Laboratories that measure volatile substances need a small screw-neck vial for headspace samplers. The user half fills it with liquid or solid and closes it with a bought screw cap and septum. The sampler heats and shakes it, then draws gas through the septum. Some samples spoil in light, yet the user must still see the fill level. Nothing may leach into the sample or absorb its vapour.

Vials are usually used once, so they must be cheap. Some users rinse theirs and drain them mouth down. Caps are sold separately.

The maker produces laboratory ware in glass and plastics. It has moulding, hot forming, machining, printing and packing, and regular suppliers of resins, glass, rubber and metal parts.

| Item | Target or limit |
| --- | --- |
| Yearly volume | 2,000,000 |
| Body diameter, for sampler pockets of 23.0 to 23.5 mm | 22.5 ± 0.25 mm |
| Height, to which samplers are set | 46 ± 0.5 mm |
| Neck, for ND18 precision caps | right-hand, one start, 17.8 mm over crests, 2 mm pitch, 0.8 mm deep |
| Room for the cap's skirt | 10 mm below the rim |
| Septum | soft rubber, 17.5 mm across, pressed on with 45 to 75 N |
| Capacity to the brim | at least 10 ml |
| Clear mouth, for pipettes and spatulas | at least 10 mm |
| Empty mass | at most 12 g |
| Stands empty on a slope of | 10° |
| Finds a 23 mm pocket when set down off centre by | 3 mm |
| Working pressure, capped | 3 bar over ambient |
| Pressure without breaking, as caps leak at 5 to 8 bar | 8 bar |
| Service temperature | -60 to 200 °C |
| Sterilising, open | 121 °C steam, 180 °C dry heat |

# The design

**What the sampler and the cap leave open**

The sampler fixes the outside diameter and height, and the cap fixes the thread. I can choose the material, the wall, the bore, and the shapes of shoulder, heel and base. Three loads matter:

- Capped and hot: 3 bar inside, with 8 bar as the overload.
- Capping: up to 75 N between septum and rim.
- Handling: set down off centre, or stood on a tilted bench.

**1. Amber borosilicate glass, coloured in the melt**

- Polypropylene is cheap but softens below 200 °C, and it absorbs solvent vapours.
- Metal keeps out light but hides the fill level.
- Clear glass with a coloured coating adds a step, and the coating must survive 180 °C and solvents.
- Amber soda-lime glass gives up more alkali to the sample and expands more, so it is likelier to crack on sudden heating.

Type I amber borosilicate expands 5.7e-6/K and needs no coating. It is stocked simply as "amber glass", so my order for tube states Type I.

**2. Form it from drawn tube**

A moulded bottle is the alternative at two million a year. It brings mould seams and a less even wall, on a body that has to fit a heated pocket with as little as 0.25 mm a side at nominal size. Drawn tube arrives round, with an even wall. I buy it at 22.5 mm outside and leave the body as drawn, so only the two ends are worked.

**3. A 1.2 mm wall**

- Hoop stress at 3 bar, at the mean radius: 0.3 MPa × 10.65 / 1.2 = 2.7 MPa. At 8 bar it is 7.1 MPa. I allow about 7 MPa for lasting tension in annealed glass, so the working figure has room.
- A 1.8 mm wall would add 37 mm² of section over 26 mm of straight body. That is about 1 cm³, or 2.3 g, and takes the vial past 12 g.
- Capacity: body 9.58 + shoulder 0.48 + neck 1.32 − rounded floor corner 0.20 = 11.2 ml to the brim.

**4. A neck thick enough to seal on**

The thread's root is 16.2 mm across. If the neck kept the tube's 1.2 mm wall, the bore would be 13.8 mm. With both rim edges rounded at R0.5, only 0.2 mm of flat would remain for the septum.

I close the bore to 12 mm instead. The neck wall becomes 2.1 mm and the flat land 1.1 mm wide, from 13.0 to 15.2 mm across. Necking gathers glass, which suits this: the tube's section is 80 mm² and the neck's is 93 mm².

The land's area is π × 14.1 × 1.1 = 49 mm². At the weakest squeeze, 45 N, and before pressure builds, the septum bears on it with 0.92 MPa, three times the vapour's 0.3 MPa. The seal is at the rim, and the thread only pulls.

**5. Three turns of thread, faded at both ends**

A thread that stops dead leaves a step in the glass and gives the cap a poor start. Each end therefore fades into the neck over 200°. Two turns would leave 720 − 400 = 320° at full height, less than once round, and the cap would be pulled down unevenly. Three turns leave 680°, or 1.9 turns.

The crest is rounded at R0.4 and both roots at R0.3, which hot rollers can form and which leaves no notch. The lead angle is about 2°, so friction holds the cap closed. The thread ends about 7.4 mm below the rim. Plain neck continues to 10.8 mm, where the shoulder's blend begins, so the cap's skirt does not land.

**6. A shoulder that drains**

A flat shoulder would give a little more volume, but it would hold liquid when the vial stands mouth down, and it would bend more under pressure. I slope it at 30° inside and out. It keeps the 1.2 mm wall and blends into the body at R3 outside and R1.8 inside. The throat is rounded at R2 and the outside of the neck at R1.2.

**7. A heel that guides and a foot that stands**

These two pull against each other. A square-edged base stands best but enters a 23 mm pocket only within 0.25 mm of centre. A long taper guides well but leaves a small foot.

The heel slopes at 50°, with R3 into the body and R2.5 into the foot. At 3 mm off centre the pocket's edge meets the glass at a radius of 8.5 mm. The surface there slopes at about 33°, enough to slide in unless friction exceeds 0.6.

The underside is hollowed by 0.3 mm, so the vial stands on a ring and a slight bulge in the middle cannot make it rock. The flat of the ring runs from 12.8 to 14.3 mm across. With the empty vial's centre of mass about 22 mm up, it tips at atan(7.15 / 22) = 18°.

**8. A bowl for a floor**

A flat 1.5 mm floor meeting the wall at a square corner would see about 0.75 × 0.3 × (10.05 / 1.5)² = 10 MPa at its edge at working pressure. An R4 inside corner shortens the flat span and thickens the edge. The base is 1.5 mm at its middle, about 2 mm at the foot, and never under 1.3 mm round the heel. Glass gathers there anyway as the tube is closed. I estimate 5.4 MPa in base and shoulder at 3 bar and about 14 MPa at 8 bar, still to be tested. The second figure is twice what I allow, so both places need thicker glass first.

**Making it**

- Bought in: amber borosilicate tube, 22.5 × 1.2 mm. The user buys caps and septa.
- Forming: an automatic glass lathe. Rollers close the softened end onto a plug, so the bore is straight and the plug can withdraw.
- What forming asks of the shape: round sections, rounded thread, no sudden steps in thickness.
- Annealing: the whole vial, to remove forming stress.
- The glass isn't ground, coated or printed. Only the leaflet is printed, in our own print shop.

**Order of work**

1. Form shoulder, neck, thread and rim on the tube's end.
2. Part the vial off with a flame and close the base.
3. Anneal.
4. Inspect the rim for chips, gauge the thread and height, and check for leftover stress in polarised light.
5. Pack, with a leaflet on the temperature limits for capped liquids. There is nothing to assemble; the user fills and caps the vial.

**Check against the brief**

| Target | Verdict |
| --- | --- |
| 2,000,000 a year, cheap | Suits automatic tube forming; not costed |
| Diameter 22.5 mm, height 46 mm | Met at nominal; tolerances held by tube order and gauging |
| ND18 neck | Met: 17.8 mm crests, 2 mm pitch, 0.8 mm deep |
| 10 mm for the skirt | Met: 10.8 mm |
| Seal under 45 to 75 N | 1.1 mm land; leak rate to be tested |
| Capacity 10 ml | Met: 11.2 ml |
| Mouth 10 mm | Met: 12 mm |
| Mass 12 g | Met: about 10 g |
| Slope 10° | Met: about 18° |
| 3 mm off centre | Met by shape; sliding to be tested |
| 3 bar working | Wall 2.7 MPa; base and shoulder to be tested |
| 8 bar without breaking | Missed: base and shoulder at about 14 MPa, twice what I allow for lasting tension; thicknesses to be worked out and tested |
| -60 to 200 °C, sterilising | Within the glass's range; sudden heating to be tested |
| Light, visible level, no leaching | Answered by the glass; light transmission and extraction to be tested |
| Draining | 30° slope, no ledge; residue to be tested |

**Trade-offs I accept**

- The 3 bar limit governs capped liquids, so 200 °C is only for dry or high-boiling samples. Half full, I estimate a limit of 125 °C for water and 100 °C for ethanol. The leaflet in every pack says so.
- The faded ends leave slightly less than two turns of thread at full height.

**What is missed**

The vial doesn't yet meet the 8 bar overload, and it can't be released until it does. The glass has no relief, and a leaking septum is no safety valve: caps leak only at 5 to 8 bar, where base and shoulder see about 9 to 14 MPa. Base and shoulder must be made thicker than in the model that follows and taper into the drawn wall, within the 12 g. How thick, and over what length they taper, has still to be worked out: a stiff base on a thin wall only moves the bending into the wall. The wall itself reaches 7.1 MPa at 8 bar, with nothing to spare, so the tube's thickness has to be settled with them. Then scuffed vials must hold 8 bar for as long as a sampler heats, with room for the scatter in glass strength. A cap that leaks late can keep an overheated sample near that pressure for the whole heating, and a burst would throw hot glass.

design.py (build123d, millimetres) builds the pieces and their assembly, and ends with product, the parts list, where each made piece names the folder of its shop programs. Its other words: bodies: what moves as one, the first standing still; order: each copy with the way it comes from, and how far; yearly: how many are made in a year; spec: the ratings, loads, sizes and flows of such a product.

FILE: design.py
"""Amber glass headspace vial, 10 ml, with an ND18 screw neck. Cap and septum are sold separately."""
from math import cos, pi, radians, tan

from build123d import *


GLASS = "Type I amber borosilicate"  # expands 5.7e-6/K; stocked as "amber glass"
BODY_D = 22.5  # headspace format 22.5 x 46, for the sampler's tray and heater
HEIGHT = 46
WALL = 1.2  # wall of the drawn tube

HEEL_H = 3.5  # the heel leads the vial into a pocket
HEEL_ANGLE = 50
HEEL_R = 3
FOOT_R = 2.5
PUNT_D = 12  # hollow under the base, so that it stands on a ring
PUNT_H = 0.3
PUNT_R = 8
BASE = 1.5  # the glass gathers as the tube is closed
FLOOR_R = 4  # the bowl inside leads the pressure from the base into the wall

SHOULDER_ANGLE = 30
SHOULDER_R = 3
NECK_D = 16.2
NECK_H = 11.5
NECK_R = 1.2
BORE = 12
THROAT_R = 2
RIM_R = 0.5  # leaves a flat land for the septum

THREAD_D = 17.8  # ND18 precision thread: right hand, one start, round crest
PITCH = 2
TURNS = 3
LIP_H = 1  # from the rim to the faded upper end of the thread
CREST_R = 0.4
ROOT_R = 0.3  # blends both flanks into the neck
FLANK_ANGLE = 20
RUN_OUT = 200  # degrees over which each end of the thread fades into the neck
TIP_SCALE = 0.05  # what is left of the thread's height at its ends
SINK = 0.005  # the roots end just under the neck's face

BODY_RAD = BODY_D / 2
ROOM_RAD = BODY_RAD - WALL
FOOT_RAD = BODY_RAD - HEEL_H / tan(radians(HEEL_ANGLE))
NECK_Z = HEIGHT - NECK_H
SHOULDER_Z = NECK_Z - (BODY_RAD - NECK_D / 2) * tan(radians(SHOULDER_ANGLE))
ROOF_Z = SHOULDER_Z - WALL * tan(radians(45 - SHOULDER_ANGLE / 2))
THROAT_Z = ROOF_Z + (ROOM_RAD - BORE / 2) * tan(radians(SHOULDER_ANGLE))
LAND_RAD = (NECK_D + BORE) / 4  # middle of the sealing land
THREAD_TOP = HEIGHT - LIP_H
THREAD_FOOT = THREAD_TOP - TURNS * PITCH
RIDGE_H = (THREAD_D - NECK_D) / 2
FLANK_RISE = RIDGE_H * tan(radians(FLANK_ANGLE))
HALF_ROOT = CREST_R * tan(radians(45 - FLANK_ANGLE / 2)) + FLANK_RISE

# Corners of the wall from the middle of the base to the rim: radius, height, rounding.
OUTSIDE = [
    (0, PUNT_H, 0),
    (PUNT_D / 4, PUNT_H, PUNT_R),
    (PUNT_D / 2, 0, PUNT_R),
    (FOOT_RAD, 0, FOOT_R),
    (BODY_RAD, HEEL_H, HEEL_R),
    (BODY_RAD, SHOULDER_Z, SHOULDER_R),
    (NECK_D / 2, NECK_Z, NECK_R),
    (NECK_D / 2, HEIGHT, RIM_R),
]
INSIDE = [
    (0, PUNT_H + BASE, 0),
    (ROOM_RAD, PUNT_H + BASE, FLOOR_R),
    (ROOM_RAD, ROOF_Z, SHOULDER_R - WALL),
    (BORE / 2, THROAT_Z, THROAT_R),
    (BORE / 2, HEIGHT, RIM_R),
]
# Corners of the thread's section: out from the neck's face, along the neck, rounding.
RIDGE = [
    (-RIDGE_H, 0, 0),
    (0, -HALF_ROOT - ROOT_R, 0),
    (0, -HALF_ROOT, ROOT_R),
    (HALF_ROOT / tan(radians(FLANK_ANGLE)), 0, CREST_R),
    (0, HALF_ROOT, ROOT_R),
    (0, HALF_ROOT + ROOT_R, 0),
]
THREAD = {"male": True, "d": THREAD_D, "pitch": PITCH, "from": [0, 0, THREAD_TOP], "to": [0, 0, THREAD_FOOT]}


def outline(corners):
    """The face inside these corners, each with its rounding."""
    with BuildSketch() as face:
        Polygon(*[(x, y) for x, y, _ in corners], align=None)
        for x, y, rounding in corners:
            if rounding:
                fillet(face.vertices().sort_by_distance((x, y, 0))[0], rounding)
    return face.sketch


def thread_section(angle):
    """The thread so many degrees up from its lower end: toward both ends it flattens, and narrows to half."""
    fade = max(0, 1 - min(angle, 360 * TURNS - angle) / RUN_OUT)
    rise = 1 - (1 - TIP_SCALE) * fade**2
    root = Rot(Z=angle - 90) * Pos(NECK_D / 2 - SINK, 0, THREAD_FOOT + PITCH * angle / 360) * Rot(X=90)
    return root * scale(outline(RIDGE), by=(rise, (1 + rise) / 2, 1), about=(0, 0, 0))


def make_vial():
    wall = outline(OUTSIDE + INSIDE[::-1])
    thread = [thread_section(angle) for angle in range(0, 360 * TURNS + 1, 20)]
    with BuildPart() as vial:
        # Base, body, shoulder and neck
        with BuildSketch(Plane.XZ):
            add(wall)
        revolve(axis=Axis.Z)

        # Thread, rounded at its crest and at both roots
        loft(thread)
    return vial.part


if __name__ == "__main__":
    assembly = Compound(children=[
        Location((0, 0, 0)) * make_vial(),  # Vial-1
    ])

GRIP = [BODY_RAD, 0, HEIGHT / 2]
MOUTH = [0, 0, HEIGHT]
CAP = "ND18 magnetic screw cap, thread 18 x 2"
SNUG = 720  # degrees until the cap's septum meets the rim
TIGHT = SNUG + 45  # squeezes a 1.5 septum of 50 Shore A by 0.25
SEAL_FORCE = 60  # N at that squeeze: 45 if the septum slides in its cap, 75 if it sticks
THREAD_MU = 0.4  # steel cap on glass
RIM_MU = 0.1  # the septum's PTFE face on glass
CLOSING = round(SEAL_FORCE * (PITCH / (2 * pi) + RIM_MU * LAND_RAD
                              + THREAD_MU * (NECK_D + RIDGE_H) / 2 / cos(radians(FLANK_ANGLE))), -1)  # N mm
WORKING_BAR = 3

product = {
    "name": "Amber glass headspace vial, 10 ml, ND18 screw neck",
    "yearly": 2_000_000,
    "pieces": {"Vial": {"folder": "vial", "material": "amber glass", "finish": "amber glass", "threads": [THREAD]}},
    "bodies": {"vial": ["Vial-1"]},
    "order": [{"put": ["Vial-1"]}],
    "spec": {
        "size": [BODY_D, BODY_D, HEIGHT],
        "grams": 10,
        "mates": [["Vial-1", "ND18 neck"]],  # takes the 18 mm precision-thread cap, not GL18
        "wetted": ["Vial-1"],
        "meets": ["water", "ethanol", "solvents", "autoclave"],
        "glass": GLASS,
        "range_c": [-60, 200],  # glass and septum; the top is for dry or high-boiling samples only
        "capped_max_c": {"water": 125, "ethanol": 100},  # half full, 2.8 and 2.6 bar; others by their vapour pressure
        "bar": WORKING_BAR,
        "loads": [{"in": "Vial-1", "bar": WORKING_BAR}],
        "acts": [
            {"act": "lift", "mate": "sampler tray", "grip": "Vial-1", "at": GRIP, "from": 0, "to": 30,
             "by": ["weight"], "curve": [[0, 0.1], [30, 0.1]], "source": "worked"},
            {"act": "pipette the sample in", "mate": "pipette tip", "hold": "Vial-1", "at": MOUTH, "from": 0, "to": 25,
             "by": [], "curve": [[0, 0], [25, 0]], "source": "worked"},
            {"act": "screw cap on", "mate": CAP, "hold": "Vial-1", "at": MOUTH, "from": 0, "to": TIGHT,
             "by": ["thread friction", "squeeze of the cap's septum on the rim"],
             "curve": [[0, 10], [SNUG, 20], [TIGHT, CLOSING]], "source": "worked, with assumed friction"},
            {"act": "lift into the sampler, filled and capped", "mate": "sampler tray", "grip": "Vial-1", "at": GRIP,
             "from": 0, "to": 30, "by": ["weight"], "curve": [[0, 0.17], [30, 0.17]], "source": "worked"},
            {"act": "screw cap off", "mate": CAP, "hold": "Vial-1", "at": MOUTH, "from": TIGHT, "to": 0,
             "by": ["thread friction", "squeeze of the cap's septum on the rim"],
             "curve": [[TIGHT, CLOSING / 2], [SNUG, 20], [0, 10]], "source": "usual half of closing"},
            {"act": "pour", "mate": "waste beaker 100 ml", "grip": "Vial-1", "at": GRIP, "from": 0, "to": 150,
             "by": ["weight"], "curve": [[0, 0], [30, 0.3], [60, 0.45], [80, 0.35], [90, 0.15], [150, 0.04]],
             "source": "worked: N mm about the line between the fingers, with 5 ml of water"},
        ],
    },
}
